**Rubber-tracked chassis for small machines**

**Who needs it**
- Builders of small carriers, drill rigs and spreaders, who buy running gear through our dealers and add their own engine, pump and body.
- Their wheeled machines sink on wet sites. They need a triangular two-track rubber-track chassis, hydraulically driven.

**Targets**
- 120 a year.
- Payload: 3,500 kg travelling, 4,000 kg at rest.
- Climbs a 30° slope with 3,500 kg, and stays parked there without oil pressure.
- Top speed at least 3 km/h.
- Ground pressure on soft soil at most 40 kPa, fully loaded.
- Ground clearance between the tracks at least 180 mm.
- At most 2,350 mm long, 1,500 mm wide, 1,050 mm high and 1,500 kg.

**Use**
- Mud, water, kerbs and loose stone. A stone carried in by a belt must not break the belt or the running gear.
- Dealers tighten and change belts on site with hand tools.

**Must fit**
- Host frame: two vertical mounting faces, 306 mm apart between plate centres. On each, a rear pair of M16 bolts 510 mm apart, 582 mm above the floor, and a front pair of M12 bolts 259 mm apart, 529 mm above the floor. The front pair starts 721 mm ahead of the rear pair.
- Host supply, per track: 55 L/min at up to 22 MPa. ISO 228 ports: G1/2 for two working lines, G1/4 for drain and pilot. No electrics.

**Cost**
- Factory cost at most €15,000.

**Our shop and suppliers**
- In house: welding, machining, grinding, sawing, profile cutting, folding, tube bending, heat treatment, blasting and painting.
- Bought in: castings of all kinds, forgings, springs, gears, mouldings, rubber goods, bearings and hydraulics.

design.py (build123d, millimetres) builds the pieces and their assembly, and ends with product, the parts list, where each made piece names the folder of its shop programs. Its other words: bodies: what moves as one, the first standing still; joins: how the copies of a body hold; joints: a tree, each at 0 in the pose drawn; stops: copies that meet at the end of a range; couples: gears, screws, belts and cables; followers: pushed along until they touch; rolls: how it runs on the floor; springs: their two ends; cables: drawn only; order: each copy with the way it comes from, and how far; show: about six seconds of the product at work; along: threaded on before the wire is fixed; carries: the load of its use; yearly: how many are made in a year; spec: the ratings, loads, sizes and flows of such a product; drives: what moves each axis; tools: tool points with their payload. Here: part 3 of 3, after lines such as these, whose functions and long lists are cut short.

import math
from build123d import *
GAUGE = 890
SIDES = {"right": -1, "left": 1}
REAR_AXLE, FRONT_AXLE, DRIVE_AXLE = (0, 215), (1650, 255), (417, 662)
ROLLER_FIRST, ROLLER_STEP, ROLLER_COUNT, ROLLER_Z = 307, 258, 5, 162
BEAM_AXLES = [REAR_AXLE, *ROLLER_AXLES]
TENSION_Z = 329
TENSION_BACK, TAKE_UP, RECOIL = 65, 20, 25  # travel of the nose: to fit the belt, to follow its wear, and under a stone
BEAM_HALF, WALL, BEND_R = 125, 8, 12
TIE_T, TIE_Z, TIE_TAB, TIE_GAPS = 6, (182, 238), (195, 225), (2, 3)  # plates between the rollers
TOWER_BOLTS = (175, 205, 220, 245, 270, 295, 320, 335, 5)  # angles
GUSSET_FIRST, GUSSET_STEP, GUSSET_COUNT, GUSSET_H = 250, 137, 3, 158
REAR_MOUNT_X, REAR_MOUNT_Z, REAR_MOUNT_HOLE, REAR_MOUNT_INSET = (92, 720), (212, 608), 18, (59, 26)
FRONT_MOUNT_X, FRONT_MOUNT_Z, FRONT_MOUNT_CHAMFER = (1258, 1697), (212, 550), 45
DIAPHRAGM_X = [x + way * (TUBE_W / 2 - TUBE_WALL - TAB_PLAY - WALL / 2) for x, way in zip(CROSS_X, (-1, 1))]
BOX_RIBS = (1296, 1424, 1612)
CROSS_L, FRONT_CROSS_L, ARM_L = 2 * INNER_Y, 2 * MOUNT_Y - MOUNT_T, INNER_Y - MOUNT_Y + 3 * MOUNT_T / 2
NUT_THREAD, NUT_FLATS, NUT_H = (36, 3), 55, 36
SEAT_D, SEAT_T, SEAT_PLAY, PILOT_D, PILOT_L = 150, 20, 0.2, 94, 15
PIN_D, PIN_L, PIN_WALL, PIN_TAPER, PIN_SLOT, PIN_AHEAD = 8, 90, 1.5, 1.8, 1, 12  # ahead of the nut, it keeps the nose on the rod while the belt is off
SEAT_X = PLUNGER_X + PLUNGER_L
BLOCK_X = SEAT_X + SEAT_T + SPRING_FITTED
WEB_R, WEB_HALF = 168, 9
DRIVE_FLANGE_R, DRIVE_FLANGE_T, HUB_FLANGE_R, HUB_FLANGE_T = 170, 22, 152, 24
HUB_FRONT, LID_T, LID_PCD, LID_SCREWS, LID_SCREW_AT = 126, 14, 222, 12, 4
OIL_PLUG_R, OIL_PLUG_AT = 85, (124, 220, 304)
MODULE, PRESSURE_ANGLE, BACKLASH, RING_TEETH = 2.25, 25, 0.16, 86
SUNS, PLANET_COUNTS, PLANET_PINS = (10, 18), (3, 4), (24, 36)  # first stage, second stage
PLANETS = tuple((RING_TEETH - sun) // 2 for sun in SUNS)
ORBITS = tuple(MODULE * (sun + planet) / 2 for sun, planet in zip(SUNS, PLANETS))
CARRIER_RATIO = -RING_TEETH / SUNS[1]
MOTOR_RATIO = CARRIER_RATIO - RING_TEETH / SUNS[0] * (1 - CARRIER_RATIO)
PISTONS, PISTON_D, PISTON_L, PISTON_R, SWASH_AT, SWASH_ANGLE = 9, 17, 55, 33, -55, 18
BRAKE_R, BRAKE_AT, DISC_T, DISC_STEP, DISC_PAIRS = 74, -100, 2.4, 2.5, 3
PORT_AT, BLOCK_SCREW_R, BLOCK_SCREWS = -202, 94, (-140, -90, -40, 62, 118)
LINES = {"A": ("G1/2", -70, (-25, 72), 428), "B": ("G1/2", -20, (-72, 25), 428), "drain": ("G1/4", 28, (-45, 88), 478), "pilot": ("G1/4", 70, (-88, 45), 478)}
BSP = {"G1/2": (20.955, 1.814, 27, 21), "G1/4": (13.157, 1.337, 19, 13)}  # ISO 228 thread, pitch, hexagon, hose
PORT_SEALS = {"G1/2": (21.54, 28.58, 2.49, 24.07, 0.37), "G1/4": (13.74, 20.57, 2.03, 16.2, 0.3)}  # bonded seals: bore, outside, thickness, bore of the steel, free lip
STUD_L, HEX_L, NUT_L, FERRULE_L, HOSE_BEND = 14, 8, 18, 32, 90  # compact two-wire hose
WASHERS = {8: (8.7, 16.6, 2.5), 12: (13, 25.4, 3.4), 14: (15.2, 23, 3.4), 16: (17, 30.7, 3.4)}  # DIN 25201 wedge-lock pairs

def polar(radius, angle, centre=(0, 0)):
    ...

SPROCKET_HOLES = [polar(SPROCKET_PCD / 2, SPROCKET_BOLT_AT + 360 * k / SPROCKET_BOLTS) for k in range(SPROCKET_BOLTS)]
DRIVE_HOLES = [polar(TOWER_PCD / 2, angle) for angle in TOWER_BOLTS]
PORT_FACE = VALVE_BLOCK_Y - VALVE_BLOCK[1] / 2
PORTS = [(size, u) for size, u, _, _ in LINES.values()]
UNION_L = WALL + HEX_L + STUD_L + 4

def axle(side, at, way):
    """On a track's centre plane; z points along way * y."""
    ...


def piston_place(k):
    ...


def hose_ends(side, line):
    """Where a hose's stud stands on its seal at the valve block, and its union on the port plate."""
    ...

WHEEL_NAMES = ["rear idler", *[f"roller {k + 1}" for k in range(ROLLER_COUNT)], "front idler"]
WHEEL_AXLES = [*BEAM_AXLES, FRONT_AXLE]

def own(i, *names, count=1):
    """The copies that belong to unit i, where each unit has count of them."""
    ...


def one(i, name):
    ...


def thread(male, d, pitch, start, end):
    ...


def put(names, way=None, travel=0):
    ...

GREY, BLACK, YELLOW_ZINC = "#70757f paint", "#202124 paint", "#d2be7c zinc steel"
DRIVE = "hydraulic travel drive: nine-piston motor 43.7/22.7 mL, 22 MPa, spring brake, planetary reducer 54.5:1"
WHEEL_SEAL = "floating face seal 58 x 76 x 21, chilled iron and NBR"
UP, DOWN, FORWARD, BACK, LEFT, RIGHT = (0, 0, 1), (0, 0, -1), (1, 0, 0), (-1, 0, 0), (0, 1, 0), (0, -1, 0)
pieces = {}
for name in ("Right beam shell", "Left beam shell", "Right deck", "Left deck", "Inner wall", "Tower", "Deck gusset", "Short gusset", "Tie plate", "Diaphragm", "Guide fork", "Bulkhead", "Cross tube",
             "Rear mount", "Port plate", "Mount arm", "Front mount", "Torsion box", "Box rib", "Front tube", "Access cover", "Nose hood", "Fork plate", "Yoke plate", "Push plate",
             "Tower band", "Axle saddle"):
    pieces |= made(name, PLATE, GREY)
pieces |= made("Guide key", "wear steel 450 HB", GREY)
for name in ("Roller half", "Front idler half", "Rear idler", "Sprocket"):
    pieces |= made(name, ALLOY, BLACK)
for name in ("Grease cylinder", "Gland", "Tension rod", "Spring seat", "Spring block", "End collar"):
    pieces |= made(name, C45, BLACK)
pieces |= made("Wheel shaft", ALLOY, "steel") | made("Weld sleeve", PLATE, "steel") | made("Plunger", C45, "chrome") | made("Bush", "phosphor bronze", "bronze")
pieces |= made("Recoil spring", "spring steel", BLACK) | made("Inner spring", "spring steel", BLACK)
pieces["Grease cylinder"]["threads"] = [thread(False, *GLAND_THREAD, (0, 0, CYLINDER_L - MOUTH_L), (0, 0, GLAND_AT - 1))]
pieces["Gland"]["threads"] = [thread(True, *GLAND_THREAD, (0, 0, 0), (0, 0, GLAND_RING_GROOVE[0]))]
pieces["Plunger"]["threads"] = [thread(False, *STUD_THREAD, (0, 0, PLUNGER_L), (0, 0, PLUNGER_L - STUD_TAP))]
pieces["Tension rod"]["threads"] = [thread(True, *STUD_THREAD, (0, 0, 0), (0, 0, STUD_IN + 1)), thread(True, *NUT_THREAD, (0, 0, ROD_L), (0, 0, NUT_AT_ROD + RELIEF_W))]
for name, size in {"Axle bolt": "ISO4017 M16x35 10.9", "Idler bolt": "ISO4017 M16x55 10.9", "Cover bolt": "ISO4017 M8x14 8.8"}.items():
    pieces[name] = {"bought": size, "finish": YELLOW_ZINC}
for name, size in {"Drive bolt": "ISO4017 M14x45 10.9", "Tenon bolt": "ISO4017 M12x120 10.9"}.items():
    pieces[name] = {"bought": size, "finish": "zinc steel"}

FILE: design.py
for name, d, finish in (("Axle washer", 16, YELLOW_ZINC), ("Cover washer", 8, YELLOW_ZINC), ("Drive washer", 14, "zinc steel"), ("Tensioner washer", 12, "zinc steel")):
    pieces[name] = {"bought": "wedge-lock washer pair M{}, DIN 25201, {} x {} x {}".format(d, *WASHERS[d]), "material": "spring steel", "finish": finish}
pieces |= {
    "Rubber track": {"bought": "rubber track belt 450 x 86 x 55, zigzag tread, forged cores and steel cord", "material": "rubber NR", "finish": "#4a4948 rubber", "grams": 185000},
    "O-ring": {"bought": "ORING 30x3", "material": "rubber NBR", "finish": "black rubber"},
    "Shell seal": {"bought": WHEEL_SEAL, "material": "cast iron", "finish": "steel", "grams": 85},
    "Collar seal": {"bought": WHEEL_SEAL, "material": "cast iron", "finish": "steel", "grams": 85},
    "Oil plug": {"bought": "taper screw plug DIN906 M12x1.5, steel, hexagon socket 6", "material": "mild steel S235", "finish": "blackened steel", "grams": 6.9,
                 "threads": [thread(True, 12, 1.5, (0, 0, 0), (0, 0, -10))]},
    "Spring nut": {"bought": "self-locking hexagon nut M36x3, DIN 985, class 8", "material": "steel C45", "finish": "zinc steel", "threads": [thread(False, *NUT_THREAD, (0, 0, 0), (0, 0, NUT_H))]},
    "Nose pin": {"bought": f"slotted spring pin ISO 8752 {PIN_D} x {PIN_L}, heavy duty, 42.76 kN", "material": "spring steel", "finish": "oiled spring steel", "grams": 20},
    "Gland ring": {"bought": "ORING 76x3", "material": "rubber NBR", "finish": "black rubber"},
    "Back-up ring": {"bought": "back-up ring 76 x 81 x 1.4, PTFE, angle-cut, 400 bar", "material": "PTFE", "finish": "white plastic", "flexible": True},
    "Guide bush": {"bought": "wrapped plain bush 63 x 68 x 20, steel-backed bronze and PTFE", "material": "phosphor bronze", "finish": "bronze", "grams": 80},
    "Rod seal": {"bought": "hydraulic rod seal 63 x 78 x 10, polyurethane u-cup, 400 bar", "material": "TPU", "finish": "blue rubber", "grams": 16},
    "Rod wiper": {"bought": "hydraulic rod wiper seal 63 x 71 x 5/7, polyurethane", "material": "TPU", "finish": "blue rubber", "grams": 5},
    "Grease valve": {"bought": "track adjuster grease valve M14x1.5, hexagon 19, with bonded seal and nipple, 400 bar", "material": "mild steel S235", "finish": "zinc steel", "grams": 130,
                     "threads": [thread(True, 14, 1.5, (0, 0, 0), (0, 0, -12))]},
    "Relief valve": {"bought": "grease relief valve M14x1.5, set to 320 bar, hexagon 19, with bonded seal", "material": "mild steel S235", "finish": "zinc steel", "grams": 90,
                     "threads": [thread(True, 14, 1.5, (0, 0, 0), (0, 0, -12))]},
    "Edge guard": {"bought": "rubber edge guard grommet for a 200 mm hole in 12 mm plate", "material": "rubber EPDM", "finish": "black rubber", "grams": 90},
}
for word, (size, (d, pitch, _, _)) in zip(("Large", "Small"), BSP.items()):
    steel, seal = {"material": "mild steel S235", "finish": "zinc steel"}, "bonded seal G {}, {} x {} x {}, nitrile, 400 bar".format(size[1:], *PORT_SEALS[size])
    pieces |= {
        f"{word} seal ring": {"bought": seal, **steel},
        f"{word} seal lip": {"bought": seal, "material": "rubber NBR", "finish": "black rubber"},
        f"{word} hose stud": {"bought": f"crimped hydraulic hose fitting, male stud {size}, 275 bar", **steel, "threads": [thread(True, d, pitch, (0, 0, 0), (0, 0, -STUD_L))]},
        f"{word} hose end": {"bought": f"crimped hydraulic hose fitting, swivel nut {size}, 275 bar", **steel, "threads": [thread(False, d, pitch, (0, 0, 0), (0, 0, STUD_L))]},
        f"{word} union": {"bought": f"hydraulic bulkhead union {size}, 275 bar", **steel,
                          "threads": [thread(True, d, pitch, (0, 0, HEX_L), (0, 0, HEX_L + STUD_L + 2)), thread(True, d, pitch, (0, 0, 0), (0, 0, -UNION_L))]},
        f"{word} union nut": {"bought": f"bulkhead lock nut {size}", **steel, "threads": [thread(False, d, pitch, (0, 0, 0), (0, 0, HEX_L))]},
    }

# The parts of one travel drive: how many, and what each turns with.
DRIVE_PARTS = {
    "case": {"Drive spindle": 1, "Valve block": 1, "Main bearing inner": 2, "Ring nut": 1, "Spindle seal": 1, "Motor bearing outer": 2, "Swash plate": 1, "Valve plate": 1,
             "Brake plate": DISC_PAIRS + 1, "Brake piston": 1, "Brake spring": 1, "Second keeper": 1},
    "hub": {"Drive hub": 1, "Drive cover": 1, "Drive cover screw": LID_SCREWS, "Drive plug": len(OIL_PLUG_AT), "Main bearing outer": 2, "Hub seal": 1},
    "rotor": {"Motor shaft": 1, "Motor bearing inner": 2, "Cylinder barrel": 1, "Brake disc": DISC_PAIRS},
    "carrier": {"Planet carrier": 1, "First keeper": 1},
    "single": {"First planet": PLANET_COUNTS[0], "Second planet": PLANET_COUNTS[1], "Piston": PISTONS},
}
for name in (name for parts in DRIVE_PARTS.values() for name in parts):
    pieces[name] = {"bought": DRIVE, "material": "case-hardening steel 16MnCr5", "finish": "steel"}
for name in ("Drive spindle", "Valve block", "Drive hub", "Drive cover"):
    pieces[name] |= {"material": "ductile iron", "finish": BLACK}
for name in ("Drive cover screw", "Drive plug"):
    pieces[name]["finish"] = BLACK
for name in ("Valve plate", "Brake disc"):
    pieces[name]["finish"] = "bronze"
pieces["Drive spindle"]["threads"] = [thread(False, 14, 2, (u, v, -BEAM_HALF), (u, v, DRIVE_FLANGE_T - BEAM_HALF)) for u, v in DRIVE_HOLES]
pieces["Drive hub"]["threads"] = [thread(False, 14, 2, (u, v, -WEB_HALF), (u, v, -WEB_HALF - HUB_FLANGE_T)) for u, v in SPROCKET_HOLES]
pieces["Valve block"]["threads"] = [thread(False, *BSP[size][:2], (u, PORT_FACE, PORT_AT), (u, PORT_FACE + STUD_L + 4, PORT_AT)) for size, u in PORTS]

bodies, joins, joints, stops, couples, followers, springs, drive_list, hoses = {"frame": ["Right beam shell-1"]}, [], [], [], [], [], [], [], []
beams, fitting_out, rolling = [], [], []


def hinge(name, on, at, side, members):
    """A body of its own that turns about y."""
    bodies[name] = members
    joints.append({"name": name, "type": "hinge", "on": on, "moves": name, "at": [at[0], side * GAUGE / 2, at[1]], "axis": [0, 1, 0]})


def drive_parts(i, *kinds):
    return [copy for kind in kinds for name, count in DRIVE_PARTS[kind].items() for copy in own(i, name, count=count)]


def weld(piece, *others):
    joins.extend([piece, other, "weld"] for other in others)  # MAG fillet and butt welds


def bolted(washer_names, bolt_names, way, deep=0):
    return [put(washer_names, way, deep + 20), put(bolt_names, way, deep + 50)]

for i, (word, side) in enumerate(SIDES.items()):
    y, out, inboard = side * GAUGE / 2, (0, side, 0), (0, -side, 0)
    shell, deck, wall, tower_copy = f"{word.title()} beam shell-1", f"{word.title()} deck-1", one(i, "Inner wall"), one(i, "Tower")
    belt, sprocket_copy, sprocket_joint = one(i, "Rubber track"), one(i, "Sprocket"), f"{word} sprocket"

    # ---- side beam
    webs = [one(i, "Bulkhead"), *own(i, "Diaphragm", count=len(DIAPHRAGM_X)), *own(i, "Tie plate", count=len(TIE_GAPS))]
    gussets, (outer_guide, inner_guide) = [*own(i, "Deck gusset", count=GUSSET_COUNT), *own(i, "Short gusset", count=2)], own(i, "Guide fork", count=2)[::-side]
    arm, mount, box, ribs = *own(i, "Mount arm", "Front mount", "Torsion box"), own(i, "Box rib", count=len(BOX_RIBS))
    band, saddle_copies = one(i, "Tower band"), own(i, "Axle saddle", count=2 * len(WHEEL_AXLES))
    (outer_saddles, inner_saddles), nose_saddles = [saddle_copies[end:-2:2] for end in (0, 1)][::-side], saddle_copies[-2:]
    weld(shell, wall, deck, outer_guide, inner_guide, *outer_saddles, *webs)
    weld(wall, deck, inner_guide, *inner_saddles, *webs, "Cross tube-1", "Cross tube-2", arm)
    weld(deck, tower_copy, *webs[:2], *gussets[:-1], "Cross tube-1")
    weld(tower_copy, band, *gussets)
    weld(one(i, "Rear mount"), "Cross tube-1", "Cross tube-2", "Port plate-1")
    weld(box, arm, *ribs)
    weld(mount, arm, box, ribs[0], ribs[-1], "Front tube-1")
    # Each saddle is set on a plug through its axle hole. The beam is welded in a jig, on dummy shafts; then its tower is bored and drilled.
    beams += [
        {"group": f"{word} shell", "steps": [put(shell), put([outer_guide, inner_guide], DOWN, 300), put(outer_saddles, inboard, 20)]},
        {"group": f"{word} inner wall", "steps": [put(wall), put(inner_saddles, out, 30), put(webs, out, 30)]},
        {"group": f"{word} tower", "steps": [put(tower_copy), put(band, inboard, 40)]},
        {"group": f"{word} beam", "steps": [
            put(f"@{word} shell"), put(f"@{word} inner wall", inboard, 270), put(deck, UP, 120),
            put(f"@{word} tower", UP, 120), put(gussets[:-1], UP, 400), put(gussets[-1], out, 100), put(arm, inboard, 40)]},
        {"group": f"{word} front mount", "steps": [put(box), put(ribs, inboard, 110), put(mount, inboard, 30)]}]

    # ---- tensioner and nose
    plunger_copy, rod_copy, seat_copy, block_copy, nut_copy, pin_copy, hood_copy, push_copy = own(i, "Plunger", "Tension rod", "Spring seat", "Spring block", "Spring nut", "Nose pin", "Nose hood", "Push plate")
    cylinder_copy, gland_copy, ring_copy, backup_copy, guide_copy, seal_copy, wiper_copy = own(i, "Grease cylinder", "Gland", "Gland ring", "Back-up ring", "Guide bush", "Rod seal", "Rod wiper")
    coils, (forks, keys, yokes) = own(i, "Recoil spring", "Inner spring"), [own(i, name, count=2) for name in ("Fork plate", "Guide key", "Yoke plate")]
    tenon_set = own(i, "Tensioner washer", "Tenon bolt")
    # The belt presses the nose onto the block, so the two travel together. The springs are listed with them; they stand between the block and the rod's seat
    nose = [hood_copy, push_copy, block_copy, *coils, *forks, *keys, *yokes, *nose_saddles]
    bodies[f"{word} rod"], bodies[f"{word} nose"] = [plunger_copy, rod_copy, seat_copy, nut_copy, pin_copy], nose
    weld(hood_copy, *forks, *keys, *yokes)
    for key, yoke, saddle_copy in zip(keys, yokes, nose_saddles):
        weld(key, push_copy, yoke)
        weld(yoke, saddle_copy)
    joins += [[guide_copy, gland_copy, "press"], [pin_copy, rod_copy, "press"]]
    joins += [[copy, gland_copy, "press"] for copy in (seal_copy, wiper_copy)]  # each is folded into its groove, and its outside grips there
    slide = {"type": "slide", "at": [SEAT_X, y, TENSION_Z], "axis": [1, 0, 0]}
    # A new belt is tight at 0. With a worn belt, or none, the plunger's head meets the gland, and the tenon bolt and the pin keep the nose on the beam.
    joints += [{"name": f"{word} tension", "on": "frame", "moves": f"{word} rod", **slide, "range": [-TENSION_BACK, TAKE_UP], "holds_by": "load"},
               {"name": f"{word} recoil", "on": f"{word} rod", "moves": f"{word} nose", **slide, "range": [-RECOIL, 0]}]
    stops += [*[{"joint": f"{word} tension", "at": end, "between": [plunger_copy, copy]} for end, copy in ((-TENSION_BACK, cylinder_copy), (TAKE_UP, gland_copy))],
              *[{"joint": f"{word} recoil", "at": end, "between": [block_copy, copy]} for end, copy in ((-RECOIL, rod_copy), (0, nut_copy))]]
    springs += [{"copy": copy, "from": [f"{word} rod", [SEAT_X + SEAT_T + step, y, TENSION_Z]], "to": [f"{word} nose", [BLOCK_X - step, y, TENSION_Z]]} for copy, step in zip(coils, (0, PILOT_L))]
    fitting_out += [
        {"group": f"{word} gland", "steps": [put(gland_copy), put(seal_copy, FORWARD, 30), put(wiper_copy, FORWARD, 15), put(guide_copy, BACK, 25), put(backup_copy, BACK, 25), put(ring_copy, BACK, 25)]},
        # The nut winds the springs up until it meets the rod's shoulder.
        {"group": f"{word} recoil unit", "steps": [
            put(plunger_copy), put(f"@{word} gland", FORWARD, 130), put(seat_copy, FORWARD, 20), put(rod_copy, FORWARD, 80), put(coils[1], FORWARD, 420), put(coils[0], FORWARD, 430),
            put(block_copy, FORWARD, 150), put(nut_copy, FORWARD, 105), put(cylinder_copy, BACK, 70), put(one(i, "Relief valve"), inboard, 60)]}]

    # ---- rollers and idlers
    for k, (wheel, at) in enumerate(zip(WHEEL_NAMES, WHEEL_AXLES)):
        w, in_beam, name = i * len(WHEEL_AXLES) + k, i * len(BEAM_AXLES) + k, f"{word} {wheel}"
        front = at == FRONT_AXLE
        shells = own(i, "Front idler half", count=2) if front else own(i * ROLLER_COUNT + k - 1, "Roller half", count=2) if k else own(i, "Rear idler")
        shaft_copy, plug = own(w, "Wheel shaft", "Oil plug")
        bushes, collars, o_rings, turning, standing = [own(w, part, count=2) for part in ("Bush", "End collar", "O-ring", "Shell seal", "Collar seal")]
        sleeves = own(w - i - 1, "Weld sleeve") if k else []
        axle_washers = own(len(SIDES) * len(BEAM_AXLES) + i if front else in_beam, "Axle washer", count=2)
        axle_bolts = own(i, "Idler bolt", count=2) if front else own(in_beam, "Axle bolt", count=2)
        hinge(name, f"{word} nose" if front else "frame", at, side, [*shells, *sleeves, *bushes, *turning])
        couples.append({"follows": name, "drive": sprocket_joint, "between": [shells[0], sprocket_copy], "belt": belt})
        weld(*shells)
        for sleeve_copy in sleeves:  # the root run fuses into the sleeve
            weld(sleeve_copy, *shells)
        steps, fastening = [put(shells[0]), *[put(copy, LEFT, 20) for copy in sleeves + shells[1:]], put(bushes[0], RIGHT, 70), put(bushes[1], LEFT, 70), put(shaft_copy, LEFT, 230)], []
        for end, way in enumerate((RIGHT, LEFT)):
            housing = shells[-end]
            joins += [[bushes[end], housing, "press"], [collars[end], shaft_copy, "press"]]
            joins += [[turning[end], housing, "press"], [standing[end], collars[end], "press"]]  # each seal ring grips by its rubber ring, which is drawn squeezed and in one with it
            steps += [put([turning[end], standing[end]], way, 60), put(o_rings[end], way, 30), put(collars[end], way, 50)]
            fastening += bolted(axle_washers[end], axle_bolts[end], way, ARM_L if (k, way) == (ROLLER_COUNT, inboard) else 0)
        fitting_out.append({"group": name, "steps": [*steps, put(plug, out, 55)]})  # filled with SAE 30 oil before it is plugged
        if front:
            nose += [shaft_copy, plug, *collars, *o_rings, *standing, *axle_washers, *axle_bolts]
            fitting_out += [{"group": f"{word} nose", "steps": [
                put(hood_copy), put(keys[0], RIGHT, 30), put(keys[1], LEFT, 30), put(yokes, FORWARD, 300), put(push_copy, DOWN, 220), put(forks[0], RIGHT, 20), put(forks[1], LEFT, 20),
                put(nose_saddles, FORWARD, 120), put(f"@{name}", FORWARD, 260), *fastening]},
                put(f"@{word} recoil unit", FORWARD, 780), *bolted(*tenon_set, inboard, 80), put(f"@{word} nose", FORWARD, 340), put(pin_copy, DOWN, 250), put(one(i, "Grease valve"), out, 130)]
        else:
            fitting_out += [put(f"@{name}", DOWN if k else (-1, 0, -1), 260), *fastening]
        if k == 3:
            rolling.append([name, *shells])

    # ---- travel drive
    frame_set, sprocket_set = [(own(n, "Drive washer", count=len(TOWER_BOLTS)), own(n, "Drive bolt", count=len(TOWER_BOLTS))) for n in (i, len(SIDES) + i)]
    hub_copy, shaft_copy, carrier_copy = own(i, "Drive hub", "Motor shaft", "Planet carrier")
    hinge(sprocket_joint, "frame", DRIVE_AXLE, side, [sprocket_copy, *drive_parts(i, "hub"), *sprocket_set[0], *sprocket_set[1]])
    hinge(f"{word} motor", "frame", DRIVE_AXLE, side, drive_parts(i, "rotor"))
    hinge(f"{word} carrier", "frame", DRIVE_AXLE, side, drive_parts(i, "carrier"))
    first, second = own(i, "First planet", count=PLANET_COUNTS[0]), own(i, "Second planet", count=PLANET_COUNTS[1])
    geared = [(f"{word} motor", MOTOR_RATIO, shaft_copy, one(i, "Drive cover"))]
    for stage, (wheels, on, ring_turns) in enumerate(((first, f"{word} carrier", 1 - CARRIER_RATIO), (second, "frame", 1))):
        for k, planet_copy in enumerate(wheels):
            u, v = polar(ORBITS[stage], 360 * k / len(wheels))
            name = f"{word} planet {stage + 1}.{k + 1}"
            hinge(name, on, (DRIVE_AXLE[0] - side * u, DRIVE_AXLE[1] + v), side, [planet_copy])
            geared.append((name, ring_turns * RING_TEETH / PLANETS[stage], planet_copy, hub_copy))
    couples += [{"follows": name, "drive": sprocket_joint, "ratio": ratio, "between": [a, b], "unit": True} for name, ratio, a, b in geared]
    couples.append({"follows": f"{word} carrier", "drive": f"{word} motor", "ratio": CARRIER_RATIO / MOTOR_RATIO, "between": [carrier_copy, shaft_copy], "unit": True})
    for k, piston_copy in enumerate(own(i, "Piston", count=PISTONS)):
        name, at = f"{word} piston {k + 1}", (axle(side, DRIVE_AXLE, side) * piston_place(k)).position
        stroke, lift = PISTON_R * math.tan(math.radians(SWASH_ANGLE)), math.sin(math.radians(360 * k / PISTONS))
        bodies[name] = [piston_copy]
        joints.append({"name": name, "type": "slide", "on": f"{word} motor", "moves": name, "at": list(at), "axis": list(out), "range": [-stroke * (1 + lift) - 0.5, stroke * (1 - lift) + 0.5], "holds_by": "load"})
        followers.append({"joint": name, "between": [piston_copy, one(i, "Swash plate")], "toward": 1})
    # First speed, 43.7 mL a turn through 54.5:1 at 85%: 5,150 N m at 16 MPa and 7,080 at 22. Second speed, 22.7 mL, half the torque: 42 rpm from 55 L/min, with 5% leakage.
    drive_list.append({"joint": sprocket_joint, "by": [one(i, "Drive spindle"), shaft_copy], "rated": 5150, "peak": 7080, "speed": 253, "brake": True})
    fitting_out.append(put(drive_parts(i, *DRIVE_PARTS), out, 360))
    for behind in (True, False):  # either side of the valve block
        fitting_out += bolted(*[[copy for copy, (u, _) in zip(names, DRIVE_HOLES) if (u < 0) == behind] for names in frame_set], inboard, 20)
    fitting_out += [put(sprocket_copy, out, 160), *bolted(*sprocket_set, out)]

    # ---- hoses: each comes crimped to both its ends; the stud is screwed in first, then the swivel nut. The ends are listed one by one
    guard = one(i, "Edge guard")
    joins.append([guard, one(i, "Rear mount"), "snap"])
    fitting_out.append(put(guard, inboard, 30))
    for size_word in ("Large", "Small"):
        unions, nuts, rings, lips, studs, ends = [own(i, f"{size_word} {part}", count=2) for part in ("union", "union nut", "seal ring", "seal lip", "hose stud", "hose end")]
        fitting_out += [step for k in (0, 1) for step in (put(unions[k], BACK, 45), put(nuts[k], FORWARD, 35), put([rings[k], lips[k]], DOWN, 20), put(studs[k], DOWN, 20), put(ends[k], BACK, 20))]
    for line, (size, _, _, port_z) in LINES.items():
        stud, union = hose_ends(side, line)
        start, end = (stud * Pos(Z=NUT_L + FERRULE_L)).position, (union * Pos(Z=HEX_L + 2 + NUT_L + FERRULE_L)).position
        hoses.append({"d": BSP[size][3], "finish": "black rubber",
                      "through": [["frame", list(start), list(DOWN)], ["frame", [start.X, start.Y - side * HOSE_BEND, port_z], list(inboard)], ["frame", list(end), list(FORWARD)]]})

    # ---- belt: it is endless, and is levered on from the side while the nose is back; then the grease is pumped in
    fitting_out += [{"put": [belt], "in_place": "threaded"}, put(one(i, "Access cover"), out, 20), *bolted(own(i, "Cover washer", count=2), own(i, "Cover bolt", count=2), out)]

weld("Port plate-1", "Cross tube-2")

product = {
    "name": "Triangular rubber track chassis",
    "yearly": 120,
    "pieces": pieces,
    "bodies": bodies,
    "joins": joins,
    "joints": joints,
    "stops": stops,
    "couples": couples,
    "followers": followers,
    "springs": springs,
    "drives": drive_list,
    "rolls": {"along": [1, 0, 0], "wheels": rolling, "driven_by": rolling[0][0]},
    # Supply: there are no electrics. The host's pump gives each drive 55 L/min at up to 22 MPa through the port plate.
    #   A and B, DN12 G1/2, 275 bar: to the motor, through the counterbalance spool, which also opens the brake.
    #   Drain, DN6 G1/4, under 0.3 MPa: motor case to tank.  Pilot, DN6 G1/4, 3 MPa: shifts the swash plate to the second speed.
    #   The host's stop button centres its travel valves: the spools block the motors and the springs close the brakes.
    "cables": hoses,
    # The frame and the noses are blasted and painted after their last weld, before anything is fitted to them.
    "order": [
        *beams, put("@right beam"), put(["Cross tube-1", "Cross tube-2"], LEFT, 30), put("Rear mount-1", LEFT, 500), put("Port plate-1", UP, 300), put("Rear mount-2", LEFT, 200),
        put("@left beam", LEFT, 60), put("@right front mount", UP, 30), put("@left front mount", UP, 30), put("Front tube-1", FORWARD, 150), *fitting_out],
    "tools": [{"on": "Rear mount-1", "at": [(REAR_MOUNT_X[0] + FRONT_MOUNT_X[1]) / 2, 0, REAR_MOUNT_Z[1]], "payload_kg": 3500}],
    "carries": [{"on": ["Rear mount-1", "Rear mount-2", "Front mount-1", "Front mount-2"], "newtons": 39200}],
    "spec": {"size": [2080, 1340, 920], "grams": 1180000,
             "loads": [{"in": "Grease cylinder-1", "bar": 320}],  # 100 kN on the plunger, just past full recoil
             "mates": [["Large union-1", "G1/2"], ["Small union-1", "G1/4"]]},
    "show": [
        {"move": {"right tension": -40, "left tension": -40}, "seconds": 0.5},
        {"move": {"right tension": 0, "left tension": 0}, "seconds": 0.7},
        {"move": {"right sprocket": 360, "left sprocket": 360}, "seconds": 2.2, "steady": True},
        {"move": {"right recoil": -RECOIL, "left recoil": -RECOIL}, "seconds": 0.3},
        {"move": {"right recoil": 0, "left recoil": 0}, "seconds": 0.3},
        {"move": {"right sprocket": 0, "left sprocket": 0}, "seconds": 2.2, "steady": True},
    ],
}
